We need a six-axis robot arm for heavy handling and spot welding. The buyer is an integrator who fits each arm into one customer's fenced cell. It carries 120 kg at the tool flange and reaches 3,040 mm from its upright axis to the wrist centre. It has to serve the full circle round its foot. Top speeds from the foot outward are 105, 100, 105, 170, 150 and 240°/s. Plan on 60 arms a year.

The site is a dusty hall that gets up to 40 °C, with 400 V three-phase. The floor plates are already in: eight M24 anchors on a 720 mm circle, in four pairs. The pairs are centred 50° and 130° to either side of the front, with 12° between the two anchors of a pair. Two 20 mm locating pins stand 728 mm apart across the robot. The foot, with its sockets, must stay inside a 950 mm square centred on that circle. The hall crane puts the arm in place, so keep it under 1,250 kg. Tools bolt on to ISO 9409-1-125-6-M10. The integrator also runs a 50 mm hose along the forearm, which can pull 300 N.

If the control fails at full speed, load and reach, the three big axes must still stop mechanically, and the arm must be fit to work again after small repairs. If somebody is trapped, people at the robot must be able to let go of one joint at a time, and no single slip or fault may release one. We machine, grind, cut gears, do sheet metal, weld and paint in house. Outside we have iron and light-alloy foundries, a forge, heat treaters, plastics and rubber moulders, composite winders and the usual drive suppliers.

---

**What the load does to each axis**

The worst pose is the arm stretched out level. The flange is then about 2,980 mm in front of axis 2, and the payload alone gives 120 × 9.81 × 2.98 = 3.5 kNm. The arm's own weight adds roughly 5 kNm, so axis 2 must hold about 8.5 kNm. Every kilogram beyond the elbow counts.

At axis 3 the payload gives 120 × 9.81 × 1.83 = 2.2 kNm, and a wrist of about 76 kg adds 1.1 kNm. With the wrist bent square, axes 4 and 5 get 120 × 9.81 × 0.195 = 230 Nm, plus some 30 Nm from the hand.

**Carrying 8.5 kNm at the shoulder**

A gas or spring balancer would relieve axis 2, but it needs the space behind the shoulder and brings seals and pivots to service. I leave it out and take a two-stage cycloidal reducer of 236:1, rated 9,000 Nm. A 45 Nm motor gives 45 × 236 × 0.85 = 9.0 kNm. The margin is thin, and it drives the rest of the layout.

The link arm hangs on one side of the column, on the reducer's own main bearings. The other side stays free for motor 2, and no second shoulder bearing has to line up.

**Where the wrist motors go**

Motors 4 to 6 weigh 28 kg together. Mounted at the front of the forearm they would sit 1.6 m further out and add 28 × 9.81 × 1.6 = 440 Nm, nearly all that axis 2 has to spare. They would also need cables out there. So they stand behind the elbow and drive three nested shafts: tubes of 60 × 50 and 35 × 25, and a 17 mm bar. Spiral mitre gears and toothed belts take the motion on through the fork. No cable enters the wrist.

The shafts are fixed at the front and slide in splines at the rear, which takes up length errors. Small bearings in rubber rings steady each one inside the next.

**Reaching out with little mass**

The front of the forearm is a carbon-epoxy tube, 220 × 204 and 381 long, of 3.2 kg. The same tube in steel weighs 15.9 kg; the extra 12.7 kg, 2.1 m from axis 2, costs 260 Nm, half the margin. Aluminium would add only 2.3 kg, so carbon's gain over it is small.

The wrist must not depend on a glued joint. Six M10 studs clamp both end rings and the tube against the housing's nose. At 30 kN each the joint opens at 180 kN × 53 mm (half the ring's mean radius) = 9.5 kNm, against an estimated worst load of 6.3 kNm.

**Six drives against the speeds**

| Axis | Motor, rated | Ratio | Torque available | Motor speed at top speed |
|---|---|---|---|---|
| 1 | 45 Nm | 201 | 4,900 Nm | 3,515 rpm |
| 2 | 45 Nm | 236 | 9,000 Nm | 3,933 rpm |
| 3 | 30 Nm | 200 | 4,900 Nm | 3,500 rpm |
| 4 | 10 Nm | 118 | 1,000 Nm | 3,343 rpm |
| 5 | 10 Nm | 119 | 900 Nm | 2,975 rpm |
| 6 | 10 Nm | 81 | 500 Nm | 3,240 rpm |

The motors run to 4,000 rpm. The torque is the motor's through the gearing at 85%, or the reducer's rating where that is lower.

A coaxial motor on axis 1 would block the way for the cables. Motor 1 therefore stands 280 mm behind the axis and drives a hollow reducer through a helical pair of 21 and 114 teeth. A sleeve with a 93 mm bore passes up the middle.

**Stopping a runaway**

Each big axis has a small piece that crushes and is then renewed. The energies and end forces are estimates, still to be tested.

- **Axis 1** turns ±188° to its stops, more than one fixed block allows. A dog on the turning side drags a loose slider round until that meets a soft aluminium block. The run brings 6.7 kJ, and the force ends near 200 kN.
- **Axis 2** has a lug on the link that carries a 40 × 3.5 steel tube on either face and swings between two blocks. A tube must take 4.15 kJ of motion and 1.9 kJ of fall, and takes 6.1 kJ.
- **Axis 3** has two soft aluminium strikers of 30 × 60, one for either direction, which meet polyurethane pads. A striker and its pad take 2.2 kJ.

The axis 1 stop twists the foot with 200 kN × 252 mm = 50 kNm. The axis 2 stop tips it with 210 kN × 204 mm = 43 kNm. Shared by four anchors, 460 mm from the opposite four, that is 23 kN of pull each. The arm's weight and inertia add to it, so the floor needs its own check.

**Letting go of one joint**

Each brake has a switch in either pole on the board in the base. A joint's own button closes one, and an enabling button for the other hand closes the second, but only at the joint to which a selector knob is set. Without the knob, a joint whose own switch had shorted, or whose button had jammed, would come free along with the one meant. All seven buttons lie in wells.

The brakes need 24 V, which is off with the drives. Turned from 0 to a joint, the knob stops the drives and then calls up 24 V from a 7 Ah battery in the cabinet, so it takes neither a key nor the mains. Even all six brakes draw only 5.2 A, and 7 / 5.2 = 1.3 hours. An arm freed at axis 2 or 3 will drop, so it must be slung first.

**Castings for sixty arms**

Base, column and link are hollow, curved and full of bosses. Welding them would take many formed plates and then stress relief. Sand casting suits 60 a year, with mostly 1.5° of draft, 4 mm of stock on machined faces and walls from about 10 mm up. These three, and the axis 1 ring, are ductile iron. The arm housing, fork and swing housing are aluminium A356, because they sit from the elbow outward, where mass costs most. A steel liner keeps the swing bearing tight in the fork when the aluminium warms.

Shafts, cartridges and pulleys are turned or ground from steel bar and tube, and the lighter pulleys are aluminium. Adapters and the motor plate are milled from aluminium plate. Covers are laser-cut flat sheet, which needs no tooling. Reducers, motors, mitre gears, belts, bearings and seals are bought.

**Cables, hose and dust**

Seven cables and an earth wire rise through axis 1. Three trunks loop behind the shoulder, run inside the link under a cover and hang in a free loop of 1,040 mm at the elbow. The thickest is 17 mm and wants a bend radius of 7.5 diameters, or 128 mm, where it flexes. In the elbow loop it gets 130, but only 115 at the very end of travel. That is a miss, so the loop must be laid out wider or the limit of axis 3 drawn in. Between its clamps in the link, where it keeps still, it turns at 55 mm, or 3.2 diameters, which the cable's maker has yet to allow.

The hose runs in a 58 mm holder on the forearm. Lip seals and O-rings close the gear rooms, and a foam gasket seals the connector plate.

**Building and servicing it**

The column goes on the base with reducer 1, then motors 1 and 2, then the link. The arm housing is built on a bench and hung on the link, and the extension follows. The wrist goes in complete with its shafts. Their rear ends then stand in the open belt chamber, where the two driven pulleys slide on in plain view. A covered window gives access to the axis 5 belt. To renew a crush block on axis 1, the column must be lifted off.

**Check against the brief**

- **Payload 120 kg:** to be tested. The estimate is 8.5 of 9.0 kNm at axis 2, and an arm a little heavier than reckoned would use up the rest. At full stretch the load's centre may lie only about 0.4 m beyond the flange.
- **Reach 3,040 mm:** met as drawn, by 0.7 mm. With the link at its 85° limit the wrist centre is 262 + 1,146 + 1,633 = 3,041 mm out. The tolerances of column, link and forearm must be added up against that before the tube's length is released. A carbon tube of 374 mm, 7 mm shorter, would miss by 6 mm.
- **Full circle:** met by the joint, ±185°. The cables twist as far within a sleeve of 334 mm, and whether they last has to be tested.
- **Top speeds:** met by the gearing. Stretched out with full load, axis 2 lifts at only about 50°/s, since its motor gives 45 Nm at 2,000 rpm. In that pose the 100°/s are missed: either axis 2 gets a stronger motor, or the integrator, who is still to be asked, can work with 50.
- **Mass under 1,250 kg:** not shown yet. The budget is 1,000 kg, but the pieces add up to about 1,130 kg, with the reducers only estimated. The 120 kg left must also carry the stronger stops, so the sum is due again with the makers' figures, and the first arm is weighed.
- **Foot in a 950 mm square:** met, 772 wide and at most 428 behind the centre, without the site's plugs.
- **Anchor pattern, tool flange, 400 V:** met. The foot has eight 26 mm holes on a 720 mm circle, 6° to either side of 50°, 130°, 230° and 310°. The flange has six M10 on 125 mm round an 80 mm recess, and the motors are for 400 V. How the anchors hold in a runaway stop is to be tested.
- **Locating pins:** met. One hole is round and reamed to 20 mm, and the other is a slot 20 wide and 22 long toward it, which takes up 1 mm either way. Two round holes would leave hardly any room for error over 728 mm.
- **Hose of 50 mm:** missed where the holder stands now. Its rear end is 310 mm in front of axis 3, and the stop block of axis 3 reaches to 270 mm, right in the hose's way. In 310 - 270 = 40 mm a hose so thick can't turn aside. Holder and foot bar must go on the arm's other side, where blanking screws close the same holes and no block stands behind. There they take a pull across the arm as well. The holder doesn't grip the hose endwise, so two split collars, 50 mm in the bore and 78 outside, come with the arm and go on the hose at either end of the holder. At a friction of 0.2 a collar must squeeze with 300 / 0.2 = 1.5 kN, or 0.5 N/mm² over a width of 19 mm, which the integrator's hose has to stand.
- **Runaway stops:** missed on axes 2 and 3, otherwise to be tested. The pieces on axes 2 and 3 have hardly any energy in reserve, and the sums leave out a motor that keeps pushing. On axis 2 its peak of 22 kNm adds 22 × 45 / 204 = 4.9 kJ over the tube's 45 mm of crush, and on axis 3 a peak of 12 kNm adds 12 × 27 / 160 = 2.0 kJ over 27 mm, 160 mm from the axis, so both axes need stronger pieces, and blocks, reducer bearings and floor a new sum. Motor 1 can push with 110 × 201 × 0.85 = 18.8 kNm, so axis 1 gets 18.8 × 48 / 252 = 3.6 kJ more in the same way over its block's 48 mm, which takes the force past 200 kN, so its lugs belong in that sum too. The small repair is missed on axis 1, where the column has to come off. Each crush block must come out sideways, with a removable segment of the axis ring. But the block's ends stand 30° apart, so at 200 kN it pushes the ring outward with 2 × 200 × sin 15° = 104 kN. How the segment is held against that has to be worked out, and how a key gets to the block's screw under the reducer's band.
- **Releasing one joint:** met by the circuit. With the drives off it takes the knob and two buttons, and one short or one jammed button alone frees nothing. Nor does either free a second joint along with the one chosen, since the enabling button reaches only that one's brake. The battery lets people be freed when the mains fail.
- **Dust and 40 °C:** to be tested. The covers over the belts have no gaskets and need sealant first, and how warm the motors get without fans has to be worked out.

Other weak spots remain. With the link more than 35° back, the controller must keep the elbow out of a band where the wrist motors would hit motor 1. A runaway there is no small repair, so the rear stop of axis 2 must hold the link short of it even with its tube crushed. With 13° for the 45 mm of crush and 3° of overrun, the limit moves from 50° to 19° back, which costs much close-in work. Axes 4 to 6 have no buffers, and axis 5 would land on the fork 2° past its limit, so it needs a pad there. The thick wall behind the axis 3 stop block may hold a shrinkage void, so the first housings are X-rayed.

Not yet in the model that follows:
- **Holding up its release:** the stops of axes 2 and 3, with them the rear limit of axis 2, and a stronger motor 2, unless the integrator can work with 50°/s at full stretch.
- **Due before the first arm:** the ring segment, the hose holder on the arm's other side, with its two collars, the wider elbow loop or tighter limit, the pad for axis 5 and the sealant under the belt covers.

design.py (build123d, millimetres) builds the pieces and their assembly, and ends with product, the parts list, where each made piece names the folder of its shop programs. Its other words: bodies: what moves as one, the first standing still; joins: how the copies of a body hold; joints: a tree, each at 0 in the pose drawn; couples: gears, screws, belts and cables; followers: pushed along until they touch; cables: drawn only; order: each copy with the way it comes from, and how far; show: about six seconds of the product at work; stands: false if it is held, hung or bolted down; mounted: what a wall, door or bench holds; pushed: stays until it is moved on; yearly: how many are made in a year; spec: the ratings, loads, sizes and flows of such a product; drives: what moves each axis; tools: tool points with their payload. Part 1 of 6:

FILE: design.py
"""Six-axis robot arm for 120 kg, 3040 reach to its wrist, with a carbon extension and an in-line wrist."""

import functools
import math
from dataclasses import dataclass, replace

from build123d import *


# ---------------------------------------------------------------- axes and pose
SHOULDER_X, SHOULDER_Z = 262, 785  # axis 2 from the middle of the foot
LINK = 1150  # axis 2 to axis 3
FOREARM_UP, FOREARM = 190, 1622  # axis 3 to axis 4, and on to the wrist centre
HAND = 195  # wrist centre to the tool flange
LEAN, RAISE, ROLL, BEND = 20.5, 21, -20, 35  # link back from upright, forearm above level, axis 4, axis 5

HERE = Location()  # base and column
SHO = Pos(SHOULDER_X, 0, SHOULDER_Z)  # the column, seen from axis 2
LNK = SHO * Rot(0, -90 - LEAN, 0)  # x up the link, z to its back
ARM = Pos((LNK * Pos(LINK, 0, 0)).position) * Rot(0, -RAISE, 0)  # x along the forearm, from axis 3
FORE = ARM * Pos(0, 0, FOREARM_UP)  # the same, on axis 4
WRI = FORE * Pos(FOREARM, 0, 0) * Rot(ROLL, 0, 0)  # fork: y is axis 5
SWG = WRI * Rot(0, BEND, 0)  # swing housing: x is axis 6

# ---------------------------------------------------------------- shop standards
PITCH = {3: 0.5, 4: 0.7, 5: 0.8, 6: 1, 8: 1.25, 10: 1.5, 12: 1.75, 14: 1.5, 16: 2, 30: 1.5}  # coarse, but for the plugs' M14 and M30
TAP_DRILL = {3: 2.5, 4: 3.3, 5: 4.2, 6: 5, 8: 6.8, 10: 8.5, 12: 10.2, 14: 12.5, 16: 14, 30: 28.5}
CLEARANCE = {3: 3.4, 4: 4.5, 5: 5.5, 6: 6.6, 8: 9, 10: 11, 12: 13.5, 16: 17.5}
COUNTERBORE = {4: 8, 5: 10, 6: 11, 8: 15, 10: 18, 12: 20, 16: 26}
HEADS = {  # across, high, key
    "ISO4762": {4: (7, 4, 3), 5: (8.5, 5, 4), 6: (10, 6, 5), 8: (13, 8, 6), 10: (16, 10, 8), 12: (18, 12, 10), 16: (24, 16, 14)},
    "ISO7380": {3: (5.7, 1.65, 2), 4: (7.6, 2.2, 2.5), 5: (9.5, 2.75, 3), 6: (10.5, 3.3, 4), 8: (14, 4.4, 5)},
    "ISO10642": {8: (17.9, 4.95, 5)},
}
DRILL_POINT = 140
FIT = 0.04  # off the diameter of pilots and sliding seats
PRESS = 0.02  # interference of pressed seats and large bearing rings
SNUG = 0.012  # interference of a bearing's tight ring: on a k5 journal, in an N7 seat
SLIP = 0.02  # play of its other ring, so that the fits leave the balls their clearance
FLOAT = 0.3  # end play at one bearing of a stack, which takes up the tolerances of its lengths
SPLINE_PLAY = 0.03  # between the flanks of a sliding spline
PILOT = 0.2  # play of the large milled pilots
DIAMOND_PLAY, DIAMOND_LAND, DIAMOND_FLANK = 0.05, 1.5, 30  # a diamond pin's head: off its diameter, width of its two lands, angle of its flanks to the line through them
LEAD_IN = 1  # chamfer at the mouth of a bore in a casting
EDGE = 0.5  # chamfer on turned edges
STOCK = 4  # on the machined faces of castings
DRAFT = math.tan(math.radians(1.5))
ZERO_SEAT = (6, 8)  # two such reamed holes line up across each joint at its zero, and take the pins of the mastering gauge
AXES = {"+X": (1, 0, 0), "-X": (-1, 0, 0), "+Y": (0, 1, 0), "-Y": (0, -1, 0), "+Z": (0, 0, 1), "-Z": (0, 0, -1)}


# ---------------------------------------------------------------- places and patterns
def facing(way, x=0, y=0, z=0, turn=0):
    """A place whose own z points that way, turned about it."""
    return Location(Plane((x, y, z), (0, 1, 0) if "X" in way else (1, 0, 0), AXES[way])) * Rot(0, 0, turn)


def polar(radius, angle):
    return radius * math.cos(math.radians(angle)), radius * math.sin(math.radians(angle))


def spots(at, points):
    return [at * Pos(*point) for point in points]


def ring(at, radius, count, start=0):
    return spots(at, [polar(radius, start + 360 * k / count) for k in range(count)])


def groups(at, radius, middles, count, step):
    """Screws in groups on one circle, with room for a rib between the groups."""
    return spots(at, [polar(radius, middle + step * (k - (count - 1) / 2)) for middle in middles for k in range(count)])


def radial(at, radius, count, start=0):
    """Places round the z of at that look outward."""
    return [at * Rot(0, 0, start + 360 * k / count) * facing("+X", radius) for k in range(count)]


def corners(half_x, half_y):
    return [(half_x, -half_y), (half_x, half_y), (-half_x, half_y), (-half_x, -half_y)]


def pairs(points):
    return [(x, side * y) for x, y in points for side in (1, -1)]


# ---------------------------------------------------------------- outlines and bodies
def rounded_box(x0, x1, y0, y1, r):
    return [(x1 - r, y0 + r, r), (x1 - r, y1 - r, r), (x0 + r, y1 - r, r), (x0 + r, y0 + r, r)]


def centred(size, corner):
    return rounded_box(-size[0] / 2, size[0] / 2, -size[1] / 2, size[1] / 2, corner)


def sector(inner, outer, half, back, r):
    """A piece of a ring about +x, with round corners; its ends lie parallel to the radii at half, and back behind them."""
    inside, outside = ([(*polar(size, side * (half - math.degrees(math.asin((back + r) / size)))), r) for side in (-1, 1)] for size in (inner + r + 0.01, outer - r + 0.01))
    return [outside[0], (0, 0, outer), outside[1], inside[1], (0, 0, -inner), inside[0]]


def wrapped(circles, inset=0):
    """A line drawn anticlockwise round circles (x, y, r); one with a negative r dents it. For each arc: x, y, r, first angle, sweep."""
    circles = [(x, y, r - inset) for x, y, r in circles]
    leave = [math.degrees(math.atan2(y1 - y0, x1 - x0) - math.acos((r0 - r1) / math.hypot(x1 - x0, y1 - y0)))
             for (x0, y0, r0), (x1, y1, r1) in zip(circles, circles[1:] + circles[:1])]
    return [(x, y, r, leave[k - 1], (leave[k] - leave[k - 1]) % 360 - 360 * (r < 0)) for k, (x, y, r) in enumerate(circles)]


def outline(circles, inset=0):
    if len(circles) == 1:
        x, y, r = circles[0]
        return Face(Wire.make_circle(r - inset, Plane((x, y, 0), (1, 0, 0), (0, 0, 1))))
    arcs = [[Vector(x, y) + Vector(*polar(r, first + sweep * t)) for t in (0, 0.5, 1)] for x, y, r, first, sweep in wrapped(circles, inset)]
    return Face(Wire([edge for k, arc in enumerate(arcs) for edge in (Edge.make_line(arcs[k - 1][2], arc[0]), Edge.make_three_point_arc(*arc))]))


def slab(at, circles, *levels, edge=0):
    """A drafted body along the z of at: the outline at each (z, inset), its last face with a rounded edge."""
    with BuildPart() as body:
        for pair in zip(levels, levels[1:]):
            (wide, least), (narrow, most) = sorted(pair, key=lambda level: level[1])
            sketch = Pos(0, 0, wide) * outline(circles, least) if narrow > wide else Pos(0, 0, wide) * Rot(180, 0, 0) * outline(flipped(circles), least)
            extrude(sketch, abs(narrow - wide), taper=math.degrees(math.atan2(most - least, abs(narrow - wide))))
        if edge:
            fillet(body.edges().filter_by_position(Axis.Z, levels[-1][0] - 0.01, levels[-1][0] + 0.01), edge)
    return body.part.moved(at)


def flipped(circles):
    """The same outline, seen from its other side."""
    return [(x, -y, r) for x, y, r in circles][::-1]


def drafted(at, circles, low, high, edge=0):
    """The outline at low, with draft toward high."""
    return slab(at, circles, (low, 0), (high, abs(high - low) * DRAFT), edge=edge)


def flank(at, circles, k, low, z, along=0):
    """A place on the straight after circle k of a drafted body, at its height z; along: from the middle of that straight."""
    (x0, y0, r0, first, sweep), (x1, y1, r1, *_) = wrapped(circles)[k], wrapped(circles)[(k + 1) % len(circles)]
    return at * Pos((x0 + x1) / 2, (y0 + y1) / 2, z) * Rot(0, 0, first + sweep) * Pos((r0 + r1) / 2 - (z - low) * DRAFT, along) * Rot(0, -math.degrees(math.atan(DRAFT)), 0) * facing("+X")


def section(points, plane=Plane.XZ):
    return plane * Face(Wire.make_polygon(points))


def spun(at, points):
    """A body of revolution about the z of at, from (radius, z) corners."""
    return Solid.revolve(section(points), 360, Axis.Z).moved(at)


def core_print(at, radius, low, high):
    """A round core with blunt ends, which a pattern parted through its axis lets go."""
    way = math.copysign(radius * DRAFT, high - low)
    return spun(at, [(0, low - way), (radius, low), (radius, high), (0, high + way)])


@dataclass
class Turned:
    """A round piece from z = start: outside and bore as steps (diameter, to z), every edge broken."""

    start: float
    outside: list
    bore: list = ()
    edge: float = EDGE

    @property
    def end(self):
        return self.outside[-1][1]

    def span(self, d):
        """Where the step of that diameter begins and ends."""
        return next((before, z) for (size, z), before in zip(self.outside, [self.start] + [z for _, z in self.outside]) if size == d)

    def points(self):
        def stairs(steps):
            return [point for (d, z), before in zip(steps, [self.start] + [z for _, z in steps]) for point in ((d / 2, before), (d / 2, z))]

        sharp = [Vector(*p) for p in stairs(self.outside) + stairs(self.bore or [(0, self.end)])[::-1]]
        broken = []
        for before, point, after in zip(sharp[-1:] + sharp, sharp, sharp[1:] + sharp[:1]):
            size = min(self.edge, (point - before).length / 2.5, (after - point).length / 2.5)
            if point.X > 0 and (point - before).cross(after - point).Z > 0:
                broken += [point + (before - point).normalized() * size, point + (after - point).normalized() * size]
            else:
                broken.append(point)
        return [(round(p.X, 3), round(p.Y, 3)) for p in broken]

    def section(self):
        return section(self.points())


# ---------------------------------------------------------------- machined features; each looks out of the work along its z
@dataclass
class Holes:
    """Like holes: drilled, reamed, or tapped to depth. seat: a flat counterbore (diameter, height) that ends at the place. above: metal over the place. sink: a countersink."""

    name: str
    places: list
    d: float
    depth: float
    kind: str = "drill"
    seat: tuple = None
    above: float = 0
    sink: float = 0
    angle: float = DRILL_POINT
    past: float = 2  # the drill goes so much deeper than the reamer

    @property
    def drill(self):
        return {"drill": self.d, "tap": TAP_DRILL.get(self.d), "ream": self.d - 0.2}[self.kind]

    @property
    def drilled(self):
        return self.depth + {"drill": 0, "tap": 2 * PITCH.get(self.d, 0), "ream": self.past}[self.kind]

    @property
    def point(self):
        return self.drill / 2 / math.tan(math.radians(self.angle / 2))

    def solids(self):
        wall = [(self.seat[0] / 2, self.seat[1]), (self.seat[0] / 2, 0), (self.d / 2, 0)] if self.seat else [(self.d / 2, self.above)]
        wall = [(self.sink / 2 + 0.5, 0.5), (self.d / 2, (self.d - self.sink) / 2)] if self.sink else wall
        wall += [(self.d / 2, -self.depth)] + [(self.drill / 2, -self.depth), (self.drill / 2, -self.drilled)] * (self.kind != "drill")
        hole = spun(HERE, [(0, wall[0][1]), *wall, (0, -self.drilled - self.point)])
        return [hole.moved(place) for place in self.places]

    def threads(self):
        return [{"male": False, "d": self.d, "pitch": PITCH[self.d], "from": list(p.position), "to": list((p * Pos(0, 0, -self.depth)).position)}
                for p in self.places if self.kind == "tap"]


@dataclass
class Bore:
    """A round seat with a lead-in; cored: the diameter that is open before."""

    name: str
    at: Location
    d: float
    depth: float
    cored: float = 0
    lead: float = LEAD_IN
    above: float = 0

    def solids(self):
        r, mouth = self.d / 2, self.d / 2 + self.lead
        wall = [(mouth, self.above)] * bool(self.above) + [(mouth, 0), (r, -self.lead)] if self.lead else [(r, self.above)]
        return [spun(self.at, [(0, self.above), *wall, (r, -self.depth), (0, -self.depth)])]


@dataclass
class Spigot:
    """A round pilot with a lead-in, left standing by clearing the metal round it."""

    name: str
    at: Location
    d: float
    height: float
    around: float

    def solids(self):
        r = self.d / 2
        return [spun(self.at, [(r - LEAD_IN, 0), (r, -LEAD_IN), (r, -self.height), (self.around / 2, -self.height), (self.around / 2, 0)])]


@dataclass
class Flat:
    """A face or pocket: all within the outline is cleared from height down to the place; hole: the diameter that is open in its middle."""

    name: str
    at: Location
    circles: list
    height: float = STOCK + 4
    hole: float = 0

    def solids(self):
        return [Solid.extrude(outline(self.circles), (0, 0, self.height)).moved(self.at)]


@dataclass
class Gap:
    """Two faces that look at each other along x, cleared over their length from height down to the place."""

    name: str
    at: Location
    width: float
    height: float
    length: float

    def solids(self):
        return [Solid.make_box(self.width, self.length + 2, self.height + 1, Plane((-self.width / 2, -self.length / 2 - 1, 0))).moved(self.at)]


@dataclass
class Groove:
    """Round a turned piece, from low to high along z; d is its bottom."""

    name: str
    d: float
    around: float
    low: float
    high: float

    def solids(self):
        return [spun(HERE, [(self.d / 2, self.low), (self.around / 2, self.low), (self.around / 2, self.high), (self.d / 2, self.high)])]


def disc(d):
    return [(0, 0, d / 2)]


def journal(bearing):
    return bearing[0] + SNUG


def seat(bearing):
    return bearing[1] + SLIP


def zero_seats(*places):
    return Holes("Zero", list(places), *ZERO_SEAT, "ream", above=1, angle=118, past=0.5)


def cut(features):
    """Takes machined features off the piece that is being built: faces and seats, then holes."""
    for holes in (False, True):
        if solids := [solid for feature in features if isinstance(feature, Holes) == holes for solid in feature.solids()]:
            add(solids, mode=Mode.SUBTRACT)


def seen_from(piece, places):
    return [piece.inverse() * place for place in places]


@dataclass
class Screws:
    """Like screws, each at the face that its head bears on; grip: from there to the thread."""

    name: str
    places: list
    m: int
    length: float
    grip: float
    standard: str = "ISO4762"

    def __getitem__(self, some):
        return replace(self, places=self.places[some])

    def clear(self, piece=HERE, sunk=0, start=0, through=None):
        """Their clearance holes in the piece that stands there."""
        return Holes(self.name, seen_from(piece, [p * Pos(0, 0, -start) for p in self.places]), CLEARANCE[self.m], (through or self.grip - start) + 1,
                     seat=(max(COUNTERBORE[self.m], math.ceil(HEADS[self.standard][self.m][0] + 1)), sunk) if sunk else None,
                     sink=HEADS[self.standard][self.m][0] * (self.standard == "ISO10642"))

    def tapped(self, piece=HERE, above=0, wall=0):
        """Their tapped holes; wall: they go through one so thick."""
        depth = max(self.length - self.grip + 1.5 * PITCH[self.m], wall + 2 * PITCH[self.m])
        return Holes(self.name, seen_from(piece, [p * Pos(0, 0, -self.grip) for p in self.places]), self.m, math.ceil(depth), "tap", above=above)


@dataclass
class Dowels:
    """Like dowel pins, each at the joint face that it crosses, half in either piece."""

    name: str
    places: list
    d: float
    length: float
    pull: int = 0  # the thread in its outer end that draws it
    hard: bool = False
    diamond: int = 0  # the side along z, 1 or -1, on which it has a diamond head, which is relieved along x

    def reamed(self, piece=HERE, flip=False):
        holes = Holes(self.name, seen_from(piece, [p * Rot(180 * flip, 0, 0) for p in self.places]), self.d, self.length / 2 + 1, "ream")
        return replace(holes, angle=118, past=0.2) if self.hard else holes  # the large ones are made in a jig


@dataclass
class Key:
    """A parallel key, DIN 6885-1, or the low form of DIN 6885-3 in a tube; sunk: its depth in the shaft."""

    width: float
    height: float
    length: float
    sunk: float

    def top(self, d):
        """From the axis to the bottom of the hub's keyway."""
        return d / 2 + self.height - self.sunk + 0.3

    def place(self, d, z):
        """Its underside, on the +x side of a shaft along z."""
        return facing("+X", d / 2 - self.sunk, 0, z, 90)

    def outline(self):
        return [(side * (self.length - self.width) / 2, 0, self.width / 2) for side in (1, -1)]

    def seat(self, d, z):
        return Flat("Keyseat", self.place(d, z), self.outline(), self.sunk + 1)

    def slot(self, d):
        """The section of the hub's keyway."""
        return section([(0, -self.width / 2), (self.top(d), -self.width / 2), (self.top(d), self.width / 2), (0, self.width / 2)], Plane.XY)

    def way(self, d, low, high):
        return Solid.extrude(Pos(0, 0, low) * self.slot(d), (0, 0, high - low))


@dataclass
class Gear:
    """Involute teeth of 20 degrees, one of them on +x in the middle of the face; helix: + is right-handed."""

    module: float
    teeth: int
    backlash: float = 0.15
    helix: float = 0

    @property
    def slant(self):
        return math.cos(math.radians(self.helix))

    @property
    def pressure(self):
        """The pressure angle seen along the axis, in radians."""
        return math.atan(math.tan(math.radians(20)) / self.slant)

    @property
    def pitch_r(self):
        return self.module * self.teeth / 2 / self.slant

    @property
    def lead(self):
        return 2 * math.pi * self.pitch_r / math.tan(math.radians(self.helix))

    @property
    def tip_d(self):
        return round(2 * (self.pitch_r + self.module), 2)

    def half_angle(self, r, teeth=None):
        """Half a tooth's thickness at radius r, in degrees."""
        pitch_r = self.pitch_r * (teeth or self.teeth) / self.teeth
        involute = lambda a: math.tan(a) - a
        base = pitch_r * math.cos(self.pressure)
        return math.degrees((math.pi * self.module / 2 / self.slant - self.backlash) / (2 * pitch_r) + involute(self.pressure) - involute(math.acos(min(base / r, 1))))

    def solid(self, low, high):
        twist = 360 * (high - low) / self.lead
        return Solid.extrude_linear_with_rotation(Pos(0, 0, low) * Rot(0, 0, -twist / 2) * self.face(), (0, 0, low), (0, 0, high - low), twist)

    def socket(self):
        """As a spline: the section that its hub is broached to."""
        return replace(self, backlash=self.backlash - SPLINE_PLAY).face()

    def face(self):
        """The wheel seen along its axis."""
        root, tip = self.pitch_r - 1.25 * self.module, self.tip_d / 2
        foot, step = max(root, self.pitch_r * math.cos(self.pressure)), 360 / self.teeth
        flank = [(r, self.half_angle(r)) for r in (foot + (tip - foot) * (k / 4) ** 2 for k in range(5))]
        edges = []
        for middle in (step * k for k in range(self.teeth)):
            rising, falling = ([polar(r, middle + side * half) for r, half in flank] for side in (-1, 1))
            spread = flank[0][1] + math.degrees(self.module / 4 / root) * (foot > root)  # under the base circle, the hob leaves a fillet
            low = [polar(root, middle + angle) for angle in (-spread, spread, step - spread)]
            edges += [Edge.make_spline(rising), Edge.make_line(rising[-1], falling[-1]), Edge.make_spline(falling[::-1]), Edge.make_line(low[1], low[2])]
            for side, start, end in ((-1, low[0], rising[0]), (1, low[1], falling[0])) if foot > root else ():
                edges.append(Edge.make_three_point_arc(start, polar(root + (foot - root) / 3, middle + side * (2 * flank[0][1] + spread) / 3), end))
        return Face(Wire(edges))

    def meshed(self, other, turn, toward):
        """How the other gear, which lies in direction toward, is turned when this one is turned by turn."""
        return toward + 180 + 180 / other.teeth - (turn - toward) * self.teeth / other.teeth


# ---------------------------------------------------------------- motors: z = 0 is the flange face, the shaft points to +z, the sockets stand on +y
@dataclass
class Plug:
    thread: float
    pitch: float
    d: float
    length: float


@dataclass
class Motor:
    flange: float
    plate: float  # thickness of the flange
    body: float
    tail: float
    length: float
    spigot: float
    circle: float
    shaft: tuple
    key: Key
    end_screw: int
    sockets: float  # from the middle to either socket
    hole: float  # in the flange's corners
    power: Plug

    def screws(self, at, washer=0):
        return ring(at * facing("-Z", z=-self.plate - washer), self.circle / 2, 4, 45)

    def plug(self, side):
        return self.power if side > 0 else ENCODER_PLUG

    def socket(self, side):
        """The face that a plug seats on; it looks toward the flange. side 1: power, -1: encoder."""
        return Pos(side * self.sockets, self.body * SOCKET_UP, SOCKET_LENGTH - self.length)


SOCKET_UP, SOCKET_LENGTH, SOCKET_NOSE = 0.72, 58, 10
MAIN_PLUG, POWER_PLUG, ENCODER_PLUG = Plug(40, 1.5, 46, 72), Plug(23, 1, 28, 48), Plug(17, 1, 22, 48)
MAIN_MOTOR = Motor(196, 20, 186, 166, 465, 180, 215, (38, 80), Key(10, 8, 63, 5), 12, 42, 13.5, MAIN_PLUG)
ELBOW_MOTOR = replace(MAIN_MOTOR, length=320)
WRIST_MOTOR = Motor(116, 12, 110, 104, 305, 110, 130, (19, 40), Key(6, 6, 28, 3.5), 6, 22, 10, POWER_PLUG)
HAND_MOTOR = replace(WRIST_MOTOR, length=345)
MOTOR_SPIGOT, MOTOR_SHOULDER = 3.5, 4  # heights over the flange face
MOTOR_FLUTE = (0.2, 0.03)  # the grooves along each side of a motor: from its middle, and radius, as shares of its width

ADAPTER_T, ADAPTER_CORNER, ADAPTER_PILOT, ADAPTER_SPIGOT, ADAPTER_HOLE = 35, 18, 120, 5, 66
HUB_D, HUB_SEAL = 60, (60, 80, 10)  # the hubs on motors 1 to 3, and the lip seal on those of motors 1 and 2
O_RING, O_GROOVE = (135, 3), (4, 2.3)

# ---------------------------------------------------------------- base
FOOT_R, FOOT_X, FOOT_Y, FOOT_T = 403, 358, 386, 25
SKIRT_R, SKIRT_Z = 354, 70
WALL_R, WALL_TOP, BASE_WALL = 294, 212, 10
RING_Z, RING_SEAT, DECK_Z, DECK_UNDER = 245, 536, 275, 249
POCKET_ANGLES = (50, 130, 230, 310)
GUSSET_FOOT = [(284, 13), (399, 18.5), (399, 23), (284, 35)]  # radius, angle from the pocket's middle
GUSSET_TOP = [(280, 14.5), (289, 15), (289, 25), (280, 27)]
GUSSET_ROOM = [(14, [(270, 15.5), (382, 20), (382, 22), (270, 33)]), (180, [(270, 17), (290, 17.3), (290, 24), (270, 25.5)])]  # z, plan
ANCHOR_R, ANCHOR_ANGLE, ANCHOR_D, ANCHOR_SEAT = 360, 6, 26, 58  # for M24 anchors; the seat takes their socket, DIN 974-2
LOCATING_Y, LOCATING_D, LOCATING_BOSS = 364, 20, (40, 5)
BOX_X, BOX_Y, BOX_Z, BOX_WINDOW_Y, BOX_SILL, BOX_WINDOW_Z = -392, 150, 175, 120, 22, 147
RATING_Y, RATING_Z, RATING_PAD, RATING_PLATE = -302, 132, 56, (92, 116, 2)
RING_D, RING_TOP, RING_BLOCKS, BLOCK_R, BLOCK_WIDTH, BLOCK_Z = 572, 329, 16, 300, 40, 300
BLOCK_START, STEM_WIDTH, STEM_Z = 11.25, 14, 274

# ---------------------------------------------------------------- axis 1
CARRIER1_D, CARRIER1_Z, CARRIER1_TOP = 440, 271, 395
CASE1_D, BAND_D, BAND_Z, PLATFORM_Z, CASE1_PILOT = 470, 634, 335, 378, 530
BAND_SUNK, BAND_CIRCLE = 17, 300  # the heads of the band's screws lie inside it, and come out past the ring, between its blocks
INPUT1_D, INPUT1_BORE, INPUT1_Z, INPUT1_FLANGE = 140, 112, 300, 200
# helical and in oil, for 16 m/s; cut in tempered steel, whose flanks bear 700 MPa and get 470; fits, bores and run-out leave 0.14 to 0.46 of the backlash of 0.3
CENTRE_GEAR, PINION1, RATIO1 = Gear(4, 114, 0.15, 15), Gear(4, 21, 0.15, -15), 37
GEAR1_Z, GEAR1_T = 432, 24
GEAR1_WINDOWS = (6, 160, 110)  # count, radius of their circle, diameter
MOTOR1_X = -(CENTRE_GEAR.pitch_r + PINION1.pitch_r)
GEAR1_BEARING, GEAR1_BEARING_Z = (130, 165, 18), 480
SLEEVE_D, SLEEVE_BORE, SLEEVE_FLANGE, SLEEVE_TOP, SLEEVE_SEAL = 105, 93, 140, 575, (105, 130, 12)
SLEEVE_SEAL_Z = GEAR1_BEARING_Z + GEAR1_BEARING[2] + 6
SLEEVE_RING, SLEEVE_GROOVE = (104, 3), (109.6, 282, 286)  # the O-ring that keeps the oil out of the base; its groove in the carrier: diameter, from, to

# ---------------------------------------------------------------- end stops, met a few degrees past the controller's limits
# each has a piece that crushes: it takes up a run at full speed, load and reach, limits the force, and is renewed after it
LIMITS1, LIMITS2, LIMITS3, OVERRUN = (-185, 185), (LEAN - 50, LEAN + 85), (-165, 57), 3
# axis 1 turns more than once round: a dog, let into the band, drags a slider along inside the axis ring, until that meets a block of soft aluminium before a dowelled lug;
# the block gives at 100 kN, twice the drive's peak, and takes 6.7 kJ in 48 mm, ending at 200 kN
STOP1_R, DOG_HALF, DOG_HIGH, DOG_SUNK, DOG_STEP = (CASE1_D + RING_SEAT) / 4, 8, 40, 20, 9
DRAG_HALF, DRAG_PLAY, DRAG_GAP = 20, 0.3, 0.5  # the gap is to the band, which takes the slider's tilt
RING_LIP, LIP_Z = 530, 321  # the ring's lip keeps the slider down
DRAG_TRAVEL = LIMITS1[1] + OVERRUN - 180 + DRAG_HALF + DOG_HALF
CRUSH1_HALF, CRUSH1_WIDTH, CRUSH1_SCREW_AT = 15, 26, 11
LUG1_HALF, LUG1_WIDTH, LUG1_HIGH, LUG1_DOWEL_STEP, LUG1_SCREW_STEP = 15, 31, 36, 10, 23
# axis 2: a lug, cast on the link, swings between two dowelled blocks on the reducer's flange, with a steel tube on either face;
# a tube takes 6.1 kJ in 45 mm, and folds under 210 kN at most
STOP2_ANGLES = (76.5, 301.5)  # round axis 2, up from the front: each midway between two flange screws
STOP2_R, STOP2_HIGH, STOP2_CORNER, STOP2_HALF, STOP2_BACK = (180, 224), 66, 3, 18, 19  # a block's faces lie so far back from the radii at that angle
CRUSH2_D, CRUSH2_WALL, CRUSH2_LENGTH, CRUSH2_R, CRUSH2_Y = 40, 3.5, 65, 204, -91
LUG2_R, LUG2_Y, LUG2_CORNER = (183, 227), -71, 5
LUG2_HALF = (STOP2_ANGLES[1] - STOP2_ANGLES[0] - LIMITS2[1] + LIMITS2[0]) / 2 - OVERRUN - STOP2_HALF
# axis 3: a striker of soft aluminium, in a notch in either flank of the link, meets a buffer on the arm's block; the two take 2.2 kJ in 27 mm, ending at 140 kN
STRIKER_D, STRIKER_LENGTH, STRIKER_PIN = 30, 60, (10, 10)
STRIKER_OFFSET = 15  # it lands so far out from the buffer's middle, and slides as far past it as it crushes
STRIKER_NOTCH, STRIKER_BOSS = (52, 20), (80, 22, 32)  # width, floor under the striker's axis; width, thickness behind the notch, height over that axis

# ---------------------------------------------------------------- column
PLATFORM = [(0, 0, 335), (-225, 0, 180)]
PLATFORM_TOP, PLATFORM_EDGE, PAD_Z, COLUMN_WALL = 549, 14, 552, 11
CHAMBER_Z, CHAMBER_TOP = 416, 526
CHEEK_R, CHEEK_Y, FLARE_Y, CREST_Y, CHEEK_BOLTING = 218, 190, 66, 130, 42
CHEEK = [(SHOULDER_X, SHOULDER_Z, CHEEK_R), (135, 520, 40), (228, 520, 40)]  # x, z, radius
CREST = [(424, 688, 52), (350, 935, 112), (175, 925, 62), (-60, 520, 40), (200, 520, 34)]
CREST_ROOT = [(396, 694, 50), (318, 872, 108), (205, 890, 62), (130, 520, 30), (200, 520, 32)]  # where it flares out of the cheek
DATUM_PAD, DATUM_Y, DATUM_Z = (300, 396), 184, 1046  # the column stands on it while its underside is cut
STRUT, STRUT_Y = [(445, 665, 22), (290, 665, 22), (290, 412, 22), (322, 412, 22)], 66
MOTOR2_Y, MOTOR2_BOSS, MOTOR2_TURN = 196, 136, 120
SIDE_PAD_X, SIDE_PAD_APART, SIDE_PAD_Y, SIDE_PAD_Z, SIDE_PAD_PITCH, SIDE_PAD_WIDTH = -12, 194, -356, 441, 26, 36
MID_PAD_Y, MID_PAD_Z, MID_PAD_PITCH, MID_PAD_WIDTH = -343, 492, 43, 56
EYE_ANGLE, EYE_AT, EYE_T, EYE_HOLE, EYE_SCREWS, EYE_GRIP = 226, (-304, -182, 455), 25, 54, (26, -55), 75
EYE = [(4, -64, 4), (66, -88, 6), (98, -18, 22), (82, 26, 18), (4, 42, 4)]  # outward from its pad, up, radius
EYE_CENTRE, EYE_PAD, EYE_BOSS = (66, -16), (-68, 62), 42
FRONT_EYE_ALONG, FRONT_EYE_PITCH = 124, 26  # two tapped holes in the strut, for the third sling's shackle plate
STRAP, STRAP_AT = (104, 20, 4), (-190, -252)
CAP_ANGLE, CAP_R, CAP_Z, CAP_TILT, CAP_FACET = -37, 318, 527, 42, 150
CAP_NOTCH = [(208, -340), (369, -340), (369, -175), (216, -60)]  # the walls beside the cap, from above
CAP_D, CAP_T, CAP_PLUG, CAP_SCREWS = 70, 11, 24, 24
TOP_CAP = (14, -165)
CAP_RING, CAP_SINK = (23.5, 2), 29.2  # an O-ring, squeezed by a fifth between the cap and the countersink of its hole
BLANKS, BLANK_SUNK = [(-192, -226), (-186, -186), (-119, -255), (-180, -146), (-65, -250)], 6
BLANKS += [(90, 222), (-150, 180)]  # the last takes the breather
BREATHER = (36, 22)  # across its flats, high
OIL_PLUG, SMALL_PLUG = (30, 12, 17), (14, 8, 7)  # thread, length, key: DIN 906, which seals on its taper thread and needs no seat
OIL_PLUG_ANGLE, OIL_PLUG_Y = 61, 52
DRAIN_ANGLE, DRAIN_Z, LEVEL_Z, CHEEK_DRAIN = 101.25, 400, 446, (190, 566)  # chamber 1 is filled until the oil wets the teeth

# ---------------------------------------------------------------- axis 2, along y from the cheek's face
CASE2_FLANGE, CASE2_PILOT, CASE2_D, CASE2_FRONT, CASE2_BACK = 50, 360, 356, -120, 40
OUTPUT2_D, OUTPUT2_Y, RATIO2 = 300, -128, 236
INPUT_D, INPUT_SEAT, INPUT_GAP = 40, 180, 3  # input shafts of reducers 2 and 3: diameter, the seat of the screw that draws each on its motor, room before the tip

# ---------------------------------------------------------------- link arm
LINK_LEVELS = [(-151, 219, 165, 6), (-158, 220, 166, 6), (-255, 205, 148, 14), (-275, 202, 144, 45), (-360, 188, 127, 47)]  # y, hub radii, hollow of the flanks
LINK_INNER, LINK_PARTING, LINK_FACE, LINK_EDGE, LINK_WALL, LINK_ROOF = -151, -158, -356, 9, 10, 21
CROWN = [(-240, -296), (0, -322), (110, -345), (180, LINK_FACE)], [(1026, LINK_FACE), (1085, -343), (1150, -320), (1340, -278)]
CUP2 = [(150, -160), (161, -316), (183, -362)]  # radius, y: from the floor outward
CUP3 = [(100, -183), (106, -318), (119, -362)]
CUP2_RING, CUP3_RING = (82, 94, -200), (46, 58, -205)  # bore and outside radius, top
RIB_T, RIB2_TOP, RIB3_TOP = 20, -312, -280
RIBS2, RIBS3 = (60, 180, 300), (0, 120, 240)
WINDOW_X, WINDOW_HALF = (250, 950), 43
COVER_T, COVER_CORNER = 4, 22
COVER = [(208, 96), (1001, 62)]  # centres of its corners on one side
COVER_FLANK, COVER_ENDS = 3900, (260, 190)  # radii of its hollow sides and ends
COVER_SCREWS = [(220, 87), (475, 66), (730, 58), (983, 58)]
COVER_SMALL_SCREWS = [(262, 59), (291, 53), (912, 53), (941, 58)]
LINK_ENTRY, CABLE_PORT, LINK_CLAMP = 335, 64, 480
EXIT_CLAMP, EXIT_PAD, EXIT_TURN = (554, -81), 34, 67.5  # the trunks leave for the elbow's loop along the link's inner face, so far turned from its length
EXIT_BEND, EXIT_SLOT = 55, (74, 32)  # behind that clamp they turn through a slot in the wall, at this radius

# ---------------------------------------------------------------- axis 3, along y from the arm's middle
ARM_HALF, ARM_WALL = 110, 11
CASE3_FLANGE_D, CASE3_FRONT, CASE3_Y, CASE3_PILOT, CASE3_BACK = 366, -146, -112, 290, -22
OUTPUT3_D, OUTPUT3_Y, RATIO3 = 240, -155, 200
CASE3_ROOM = 5  # between the reducer and the raw casting, beyond the pilot
BARREL3_R, BARREL3_SMALL, MOTOR3_Y, MOTOR3_TURN = CASE3_PILOT / 2 + CASE3_ROOM + ARM_WALL, 120, 116, 90

# ---------------------------------------------------------------- arm housing
ARM_REAR, NOSE_X, NOSE_D, NOSE_BORE = -205, 741, 224, 168
REAR_STOCK = 5.5
ARM_HUB_R, ARM_TOP, ARM_UPPER_EDGE, ARM_LOWER_EDGE = 188, 300, 65, 38
ARM_BELLY = [(0, 0, ARM_HUB_R), (692, -221, -300), (900, 139, 60), (900, 400, 60), (-220, 400, 60), (-220, -20, 60)]  # x, z, radius
NOSE_SWEEP = [(NOSE_X, NOSE_D / 2 + 1), (600, 143), (380, 300)]  # x, radius: the arc that rounds the wedge into its nose
RECESS, RECESS_DEPTH = [(205, -78, 16), (505, 122, 14), (400, 135, 16), (212, 55, 16)], 13
TOP_RIBS, TOP_RIB_WIDTH, TOP_RIB_Y, TOP_RIB_Z = (-120, 312), 30, 76, 319
STOP_BLOCK, STOP_ROOT, STOP_Y = [(178, 133, 6), (256, 101, 6), (264, 112, 6), (193, 202, 6), (178, 202, 6)], 95, -186
STOP_FLARE = (30, 140)  # the block spreads so far at its root, from so far out
STOP_PAD, STOP_PAD_T = [(130, 100, 40), (270, 70, 40), (310, 150, 40), (230, 230, 40), (130, 230, 40)], 26  # behind it the wall is thick
STOP_RIBS, STOP_RIB_T = [((100, 125), (380, 125), 20), ((205, -100), (205, 300), -48)], 14  # and has two ribs: their ends, and the y of their crests
BUFFER = (66, 30, 14)
POST, POST_R, POST_ANGLE = (24, 118), 245, 285  # under the hub, for the clamp that ends the elbow's cable loop: width and reach along y; round axis 3
HATCH_X, HATCH, HATCH_WINDOW = 430, (236, 138, 3), (186, 92)
HOLDER_X, HOLDER_Z, HOLDER_LENGTH, HOLDER_D, HOLDER_BORE, HOLDER_Y = 340, 122, 60, 96, 58, -170
FOOT_BAR, FOOT_BAR_Z, FOOT_BAR_PITCH = (136, 30, 12), 190, 110
LUG4, LUG4_Y = (-138, 132, 294), 184  # the belt case's bulge for motor 4: front x, bottom, top

# ---------------------------------------------------------------- wrist drives behind the elbow
PLATE_T, PLATE_HOLE = 20, 62
PLATE = [(168, -90, 16), (152, 256, 30), (-70, 250, 36), (-14, -14, 94)]  # y, down from axis 4, radius
MOTOR_X = ARM_REAR - PLATE_T
BELT_PITCH, PITCH_LINE, BELT_WIDTH, BELT_T, PULLEY_FACE = 8, 0.686, 20, 2.4, 22  # ISO 13050 H8M; the pitch line lies so far above a pulley's tips
GROOVE_R, GROOVE_DEPTH, GROOVE_TIP, GROOVE_FLARE = 2.7, 3.6, 0.9, 0.05  # its groove: round bottom, flared flanks, round tips
WHEEL4_TEETH, MOTOR4_TEETH, DRIVE_TEETH, PULLEY_TEETH = 64, 32, 36, 24
WHEEL4_D, MOTOR4_D, DRIVE_D, PULLEY_D = (round(teeth * BELT_PITCH / math.pi - 2 * PITCH_LINE, 2) for teeth in (WHEEL4_TEETH, MOTOR4_TEETH, DRIVE_TEETH, PULLEY_TEETH))
WHEEL4_FLANGE, MOTOR4_FLANGE, MOTOR4_CENTRES, WHEEL4_X = 168, 87, 129.6, -179  # belt stage of axis 4
DRIVE_FLANGE, DRIVE_CENTRES, DRIVE_BELT_X, FLANGE_T = 97, 168, -202, 1.5  # belt stage of axis 5
BELT_TRAVEL, MOTOR_WASHER = 2, (6.4, 17, 3)  # motors 4 and 5 shift so far either way: pulled out with a spring gauge, then clamped
PULLEY_HOLE = WRIST_MOTOR.spigot + 2 * BELT_TRAVEL  # they go in with their pulleys on, 8 nearer the shafts, so that the belts lie slack until the spigots enter
MOTOR4_ANGLE, MOTOR5_ANGLE = 20, -90  # round axis 4, from +y
MOTOR4_AT = polar(MOTOR4_CENTRES, MOTOR4_ANGLE)
MOTOR5_AT = polar(DRIVE_CENTRES, MOTOR5_ANGLE)
WHEEL4_BEARING, PULLEY_BEARING = (75, 95, 10), (50, 72, 12)
BULKHEAD_X, BULKHEAD_T, BULKHEAD_BORE, BULKHEAD_BOSS = -151, 22, 80, 112
PINION_HUB, PINION_END = 34, 44
BELT_ROOM, PULLEY_ROOM, PULLEY_FLOOR = 6, 81, -164  # round the flanges; radius and floor of the room round the pulley of motor 5
BELT_WINDOW, BELT_WINDOW_DEPTH, BELT_WINDOW_AT = (80, 33), 46, (-182, 25)  # in the far wall: through it the belt of axis 5 is led onto its pulley, and its tension read
BELT_COVER = (116, 44, 3)
SHAFT4, SHAFT5, SHAFT6 = (60, 50), (35, 25), 17  # outside and bore
SHAFT4_X, SHAFT5_X, SHAFT6_X, SHAFT_EDGE = -132, -158, -183, 0.4  # rear ends, and their lead-in
TUBE_KEY, SMALL_KEY = Key(8, 5, 18, 3.1), Key(5, 5, 18, 3)
# the shafts are tight at the front, and slide at the rear in greased involute splines, whose flanks get 7 MPa at most
SPLINE4, SPLINE5, SPLINE6, SPLINE_LENGTH, SPLINE_ENGAGED, HOB_ROOM = Gear(1, 58, 0.08), Gear(1, 33, 0.08), Gear(1, 15, 0.08), 26, 24, 12
SPLINE4_BORE, SPLINE5_BORE, SPLINE6_BORE = 56.5, 31.5, 14.2  # of their hubs
COUPLING_D, COUPLING_END = 32, -160
# sealed bearings in rubber rings steady each shaft in the tube round it, so that the three whirl only as one, above 3850 rpm
STEADY5, STEADY6, STEADIES5_X, STEADIES6_X, STEADY_SQUEEZE, STEADY_LIP = (35, 47, 7), (17, 23, 4), (330, 830), (200, 590, 980), 0.2, 1

# ---------------------------------------------------------------- extension
BAND_WIDTH, SPIGOT_D, RADIAL_SCREWS = 42, 200, 18
NECK_D, NECK_WIDTH, GLUE_LENGTH, GLUE_GAP, BOND_LINE = 214, 8, 60, 0.2, 0.2
TUBE_D, TUBE_BORE = 220, 204
# six studs of class 10.9 stand in a flange in the nose; at 30 kN each they clamp rings and tube on its shoulder, which opens at 9.5 kNm and gets 6.3
TIE_RODS, TIE_R, TIE_TURN, TIE_ROD, TIE_ENGAGED, TIE_NUT, TIE_WASHER = 6, 72, 30, (10, 437), 24, (16, 8.4), (10.5, 20, 2)
NOSE_END, NOSE_FLANGE = NOSE_X + BAND_WIDTH - 2, 28
RING_WEB, RING_WEB_BORE, SPIGOT_WALLS = 20, 116, (6, 3)  # the rings' spigots thin toward their ends, which eases the bond
FRONT_X = 1222  # front face of the extension
SEAT_X, SEAT_D, SEAT_BORE, SEAT_WEB, SEAT_CIRCLE = 1228, 222, 172, 18, 212
CASE4_D, CASE4_FRONT, CASE4_PILOT, OUTPUT4_D, OUTPUT4_FLANGE, RATIO4 = 190, 1296, 140, 128, 194, 59
INPUT4_D, INPUT4_BORE, INPUT4_X, SOCKET4_DEPTH, CARRIER4_BORE = 72, 52, 1212, 32, 42  # the input's bore passes over the steadies of the middle shaft
INPUT4_SEAT, INPUT4_RING, INPUT4_RING_X = 80, (76, 81.6, 2), SEAT_X + 4  # the input's bearings lie in the carrier behind a snap ring SB 80, and so locate the outer shaft

# ---------------------------------------------------------------- fork, from the wrist centre
FORK_REAR, FORK_NECK = -312, 95
CHEEK_IN, POCKET_Y, CHEEK_OUT = 93, 110, 156
ROOT = [(-298, -95, 95, 95, 94), (-275, -100, 106, 90, 76), (-245, -110, 130, 82, 52), (-205, -116, 149, 78, 36), (-140, -118, 150, 80, 28), (-70, -118, 150, 82, 26)]  # x, y from and to, half height, edge
FORK_ROOM = [(-274, -66, 66, 62, 56), (-256, -84, 90, 64, 44), (-178, -90, 90, 60, 22)]
THROAT = [(-104, -39, 52), (150, -81, 10), (150, 81, 10), (-86, 21, 70)]  # the gap between the cheeks: x, y, radius
NEAR_CHEEK = [(0, 0, 78), (-236, 65, 13), (-238, 0, 13), (-236, -65, 13)]  # x, z, radius
FAR_CHEEK, FAR_EDGE = [(0, 0, 103), (-198, 0, 73)], 22
APEX_X = -202  # where the cross shafts meet axis 4
NEAR_POCKET, FAR_POCKET = ([(0, 0, r), (APEX_X / 2, 22, 36), (APEX_X, 0, 41)] for r in (56, 62))
WRIST_COVER = [(0, 0, 72), (-241, 66, 5), (-241, -66, 5)]
FAR_COVER = [(0, 0, 80), (APEX_X, 0, 56)]
WRIST_COVER_SCREWS, FAR_COVER_SCREWS = [(-226, 61), (-42, 62)], [(-232, 38.5), (-36, 68), (40, 59)]
CHEEK_PLUGS, CHEEK_PLUG, CHEEK_PLUG_Z = [(-208, -110), (-161, -86)], (42, 4), -67
THROAT_DRAFT = 2.5
THROAT_SCREWS = [(148, 27), (139, 8), (136, -11)]  # round the throat's far corner: angle, z

# ---------------------------------------------------------------- wrist gearing
# lapped spiral mitres that dip in oil, for 11 m/s; a shim behind each, chosen at assembly, sets its cone distance and the backlash of 0.16
SMALL_MITRE, LARGE_MITRE, MITRE_FACE, MITRE_SPIRAL, MITRE_BACK, MITRE_FRONT = Gear(2.5, 20, 0.08), Gear(2.5, 28, 0.08), 10, 35, 48, 20
SHIM, CROSS_SHIM, TUBE_SHIM, MESH_FLOAT = 0.5, (17, 24), (35, 45), 0.1  # thickness; bore and outside; the end play of a gear's shaft
HOLLOW_WEB, SNAP_RING, CIRCLIP = (31, 1.5), (32.5, 36, 1.2), (16.2, 21, 1)  # round the front bearing of the inner shaft
TUBE_CIRCLIP, CLIP_PLAY = (33, 41, 1.5), 0.1  # DIN 471, behind the front bearing of the middle shaft; a groove is so much wider than its ring

# lip seals and O-rings keep the oil in the fork and in the swing housing, and out of the belt pockets and the hollow shafts
CROSS_SEAL, TUBE_SEAL, INNER_SEAL, PILOT_RING, PILOT_GROOVE = (20, 30, 7), (35, 62, 7), (17, 25, 4), (52, 2), (52.8, 2.7)
MITRE_ROOM, PINION5_BACK = 77, 80
TUBE_BEARING, CROSS_BEARING, SWING_BEARING = (35, 80, 21), (17, 35, 10), (60, 85, 13)
CARTRIDGE_D, CARTRIDGE_FLANGE, CARTRIDGE_END, CARTRIDGE_BORE, CROSS_MIDDLE = 56, 78, 116, 26, 20
PULLEY_FLANGE, PULLEY_Y = 66, 124
PULLEY_END = PULLEY_Y + PULLEY_FACE
IDLER_Z, IDLER_THROW, IDLER_GRIP, IDLER_HUB = 20, 8, 30, 36  # a pulley inside each belt, on an eccentric that its screw clamps; it sets the path between 597.4 and 603.6
IDLER_ROOM = [(APEX_X / 2 + IDLER_THROW, IDLER_Z, 43), NEAR_POCKET[-1]]
WASHER_T, MITRE_WASHER = 2, 22

# ---------------------------------------------------------------- swing housing and flange
BARREL5_R, BARREL5_NEAR, BARREL5_FAR = 98, -88, 68
CASE5_D, CASE5_PILOT, CASE5_BACK, CASE5_FRONT, OUTPUT5_D, INPUT5_D, RATIO5 = 190, 150, 32, 88, 128, 40, 119
SWING_WASHER = (10.5, 20, 2)  # ISO 7089, hardened, between the fork's aluminium and the screws of reducer 5's carrier
TRUNNION_FLANGE, TRUNNION_Y, TRUNNION_T, SWING_BEARING_Y = 84, 78, 12, 95
LINER_D, LINER_FLANGE, LINER_T, LINER_LIP, LINER_CIRCLE = 91, 110, 4, 79, 101  # a steel seat for the swing bearing, which stays tight in the warm fork
SWING_PLUGS = [(8, 15), (19, 22)]  # fill and drain the mitre gears' oil: angle from straight down, y
NOSE6_R, NOSE6_X, CASE6_D, CASE6_PILOT, CASE6_BACK = 78, 126, 180, 130, 88
CASE6_FLANGE, CASE6_BODY, CASE6_FRONT, OUTPUT6_D, OUTPUT6_X, RATIO6 = 152, 138, 164, 116, 169, 81
INPUT6_RING, INPUT6_RING_X = (36.6, 41.2, 1.5), CASE6_BACK + 8  # a snap ring SB 40 keeps the input's bearings in the carrier, against the pull of its mitre gear
FLANGE_D, FLANGE_CIRCLE, FLANGE_RECESS, FLANGE_DOWEL = 160, 125, (80, 8), 10  # ISO 9409-1-125-6-M10

# ---------------------------------------------------------------- harness and board
WRIST_TRUNK, ELBOW_TRUNK, SIGNAL_TRUNK, MAIN_LEAD, WRIST_LEAD, ENCODER_LEAD = 17, 13, 13, 17, 10, 8
WEAR_WRAP = 1  # a spiral of polyamide round each trunk in the elbow's loop
CLAMP, CLAMP_SCREWS, CLAMP_SLEEVE, CLAMP_WASHER = (80, 20, 22), 33, (6.4, 9), (6.4, 12, 1.6)
CLAMP_SLOTS, LEAD_SLOTS = (-20, -3, 14, 24.5), (-9, 11)
CLAMP_BITE = 0.8  # a slot is so much lower than its cable
EARTH_WIRE, LUG_T, LUG_LENGTH = 5, 1, 22
BUSH_WALL, BUSH_FLANGE = 4, 3  # of the rubber bushes on the edges that cables pass
CONNECTOR_PLATE, CONNECTOR_Z = (280, 158, 5), 85
GASKET_T, GASKET_SQUEEZED = 3, 2
BASE_SOCKET, BASE_SOCKET_AT, SOCKET_CUTOUT, SOCKET_BACK = (43, 140, 29), (-92, -36), (35, 112), 45  # size 24B
SOCKET_PITCH = (32, 130)
BOARD, BOARD_AT, BOARD_SCREWS, SPACER = (110, 110, 1.6), 56, 50, 11
BUTTON_PITCH, BUTTON_HIGH, BUTTON_HOLE = 15, 5, 8
BOOT, BOOT_STEM, BOOT_WALL = (12, 1), 4, 0.8  # its head across and high
BUTTONS = [(33 + 16 * (k % 2), BUTTON_PITCH * (k - 2.5)) for k in range(6)]  # staggered, 22 apart
ENABLE_BUTTON = (-34, 48.5)  # the other hand holds this one, or no button frees its brake
BOOTS = [*BUTTONS, ENABLE_BUTTON]
SELECTOR, SELECTOR_AT = (10, 22, 15), (-28, -8)  # its bush, and its knob across and high; the enabling button reaches only the brake of the joint that it is set to
GUARD, GUARD_T, GUARD_WELL, GUARD_SIGHT = rounded_box(-48, 63, -63, 63, 6), 5, 17, 9  # each boot lies 4 deep in a well of its own
LAMP_X, LAMP_HOLE, LIGHT_PIPE = -3.5, 5, (6.5, 1, 12)  # in each row a lamp shows that the upper pole of its brake is live; the pipe's head across and high, its length
BOARD_PLUGS = [(-47, -26), (-47, 20)]  # feed and brakes, on the underside
JUNCTION_BOX, JUNCTION_AT, JUNCTION_LUGS, GLAND_LENGTH = (104, 140, 62), (122, 150), -17, 14
GLANDS = {"power 4": (12, -22), "encoder 4": (8, -50), "power 6": (36, -50), "encoder 6": (38, -22), "power 5": (-30, -18), "encoder 5": (-30, -46)}

# ---------------------------------------------------------------- where the units stand
MOTOR1 = facing("-Z", MOTOR1_X, 0, PAD_Z + ADAPTER_T, 90)
MOTOR2 = SHO * facing("-Y", y=MOTOR2_Y + ADAPTER_T, turn=MOTOR2_TURN)
MOTOR3 = ARM * facing("-Y", y=MOTOR3_Y, turn=MOTOR3_TURN)
MOTOR4 = FORE * facing("+X", MOTOR_X, *MOTOR4_AT, turn=-90)
MOTOR5 = FORE * facing("+X", MOTOR_X, *MOTOR5_AT, turn=90)
MOTOR6 = FORE * facing("+X", MOTOR_X)
ADAPTERS = [motor * facing("-Z", z=ADAPTER_T) for motor in (MOTOR1, MOTOR2)]
AXIS2, AXIS3 = SHO * facing("+Y"), ARM * facing("+Y")  # z is the y of the robot
OUT2, OUT3 = LNK * facing("+Y"), LNK * facing("+Y", LINK)
AXIS4, OUT4 = FORE * facing("+X"), FORE * Rot(ROLL, 0, 0) * facing("+X")  # z is the x of the forearm
AXIS5, OUT5, NEAR5 = SWG * facing("+Y"), WRI * facing("+Y"), SWG * facing("-Y")
AXIS6 = SWG * facing("+X")
CROSS5, CROSS6 = WRI * facing("+Y", APEX_X), WRI * facing("-Y", APEX_X)
MOTOR_PLATE = FORE * facing("-X", ARM_REAR)
END_RINGS = [FORE * facing("+X", NOSE_X), FORE * facing("-X", FRONT_X)]
BOX_SEAT = facing("-X", BOX_X) * Rot(1.5, 0, 0) * Pos(0, -CONNECTOR_Z) * Rot(0, 0, 180)
BOX_FACE = BOX_SEAT * Pos(0, 0, GASKET_SQUEEZED)
RATING_FACE = facing("-Y", y=RATING_Y) * Rot(-1.5, 0, 0) * Pos(0, RATING_Z)
EYE_FACES = [Pos(EYE_AT[0], side * EYE_AT[1], EYE_AT[2]) * Rot(0, 0, side * EYE_ANGLE) * facing("+X") for side in (1, -1)]
EYE_PLACES = [face * Location(Plane((EYE_T / 2, 0, 0), (0, 0, 1), (-1, 0, 0))) for face in EYE_FACES]
CAPS = [Rot(0, 0, CAP_ANGLE) * Pos(CAP_R, 0, CAP_Z) * Rot(0, CAP_TILT, 0) * Rot(0, 0, 50), Pos(*TOP_CAP, PLATFORM_TOP - 6)]
CHEEK_PLUG_FACE = SHO * Rot(0, -OIL_PLUG_ANGLE, 0) * facing("+X", CHEEK_R - 1, OIL_PLUG_Y)
BLANK_FACES = spots(Pos(0, 0, PLATFORM_TOP - BLANK_SUNK), BLANKS)
DRAIN_FACES = [*[Rot(0, 0, DRAIN_ANGLE) * facing("+X", PLATFORM[0][2] - 0.5, 0, z) for z in (DRAIN_Z, LEVEL_Z)], facing("+Y", CHEEK_DRAIN[0], CHEEK_Y + 1.5, CHEEK_DRAIN[1])]
SWING_PLUG_FACES = [SWG * Rot(0, -angle, 0) * facing("-Z", 0, y, 0.5 - BARREL5_R) for angle, y in SWING_PLUGS]
DRAG_PLACE = Pos(0, 0, DECK_Z) * Rot(0, 0, 180)
CRUSH1_PLACES, LUG1_PLACES = ([DRAG_PLACE * Rot(0, 0, side * (DRAG_TRAVEL + DRAG_HALF + angle)) for side in (1, -1)] for angle in (CRUSH1_HALF, 2 * CRUSH1_HALF + LUG1_HALF))
DOG_PLACE = facing("-Z", z=BAND_Z + DOG_SUNK)
STOP2_PLACES = [SHO * facing("-Y", y=-CASE2_FLANGE, turn=angle) for angle in STOP2_ANGLES]
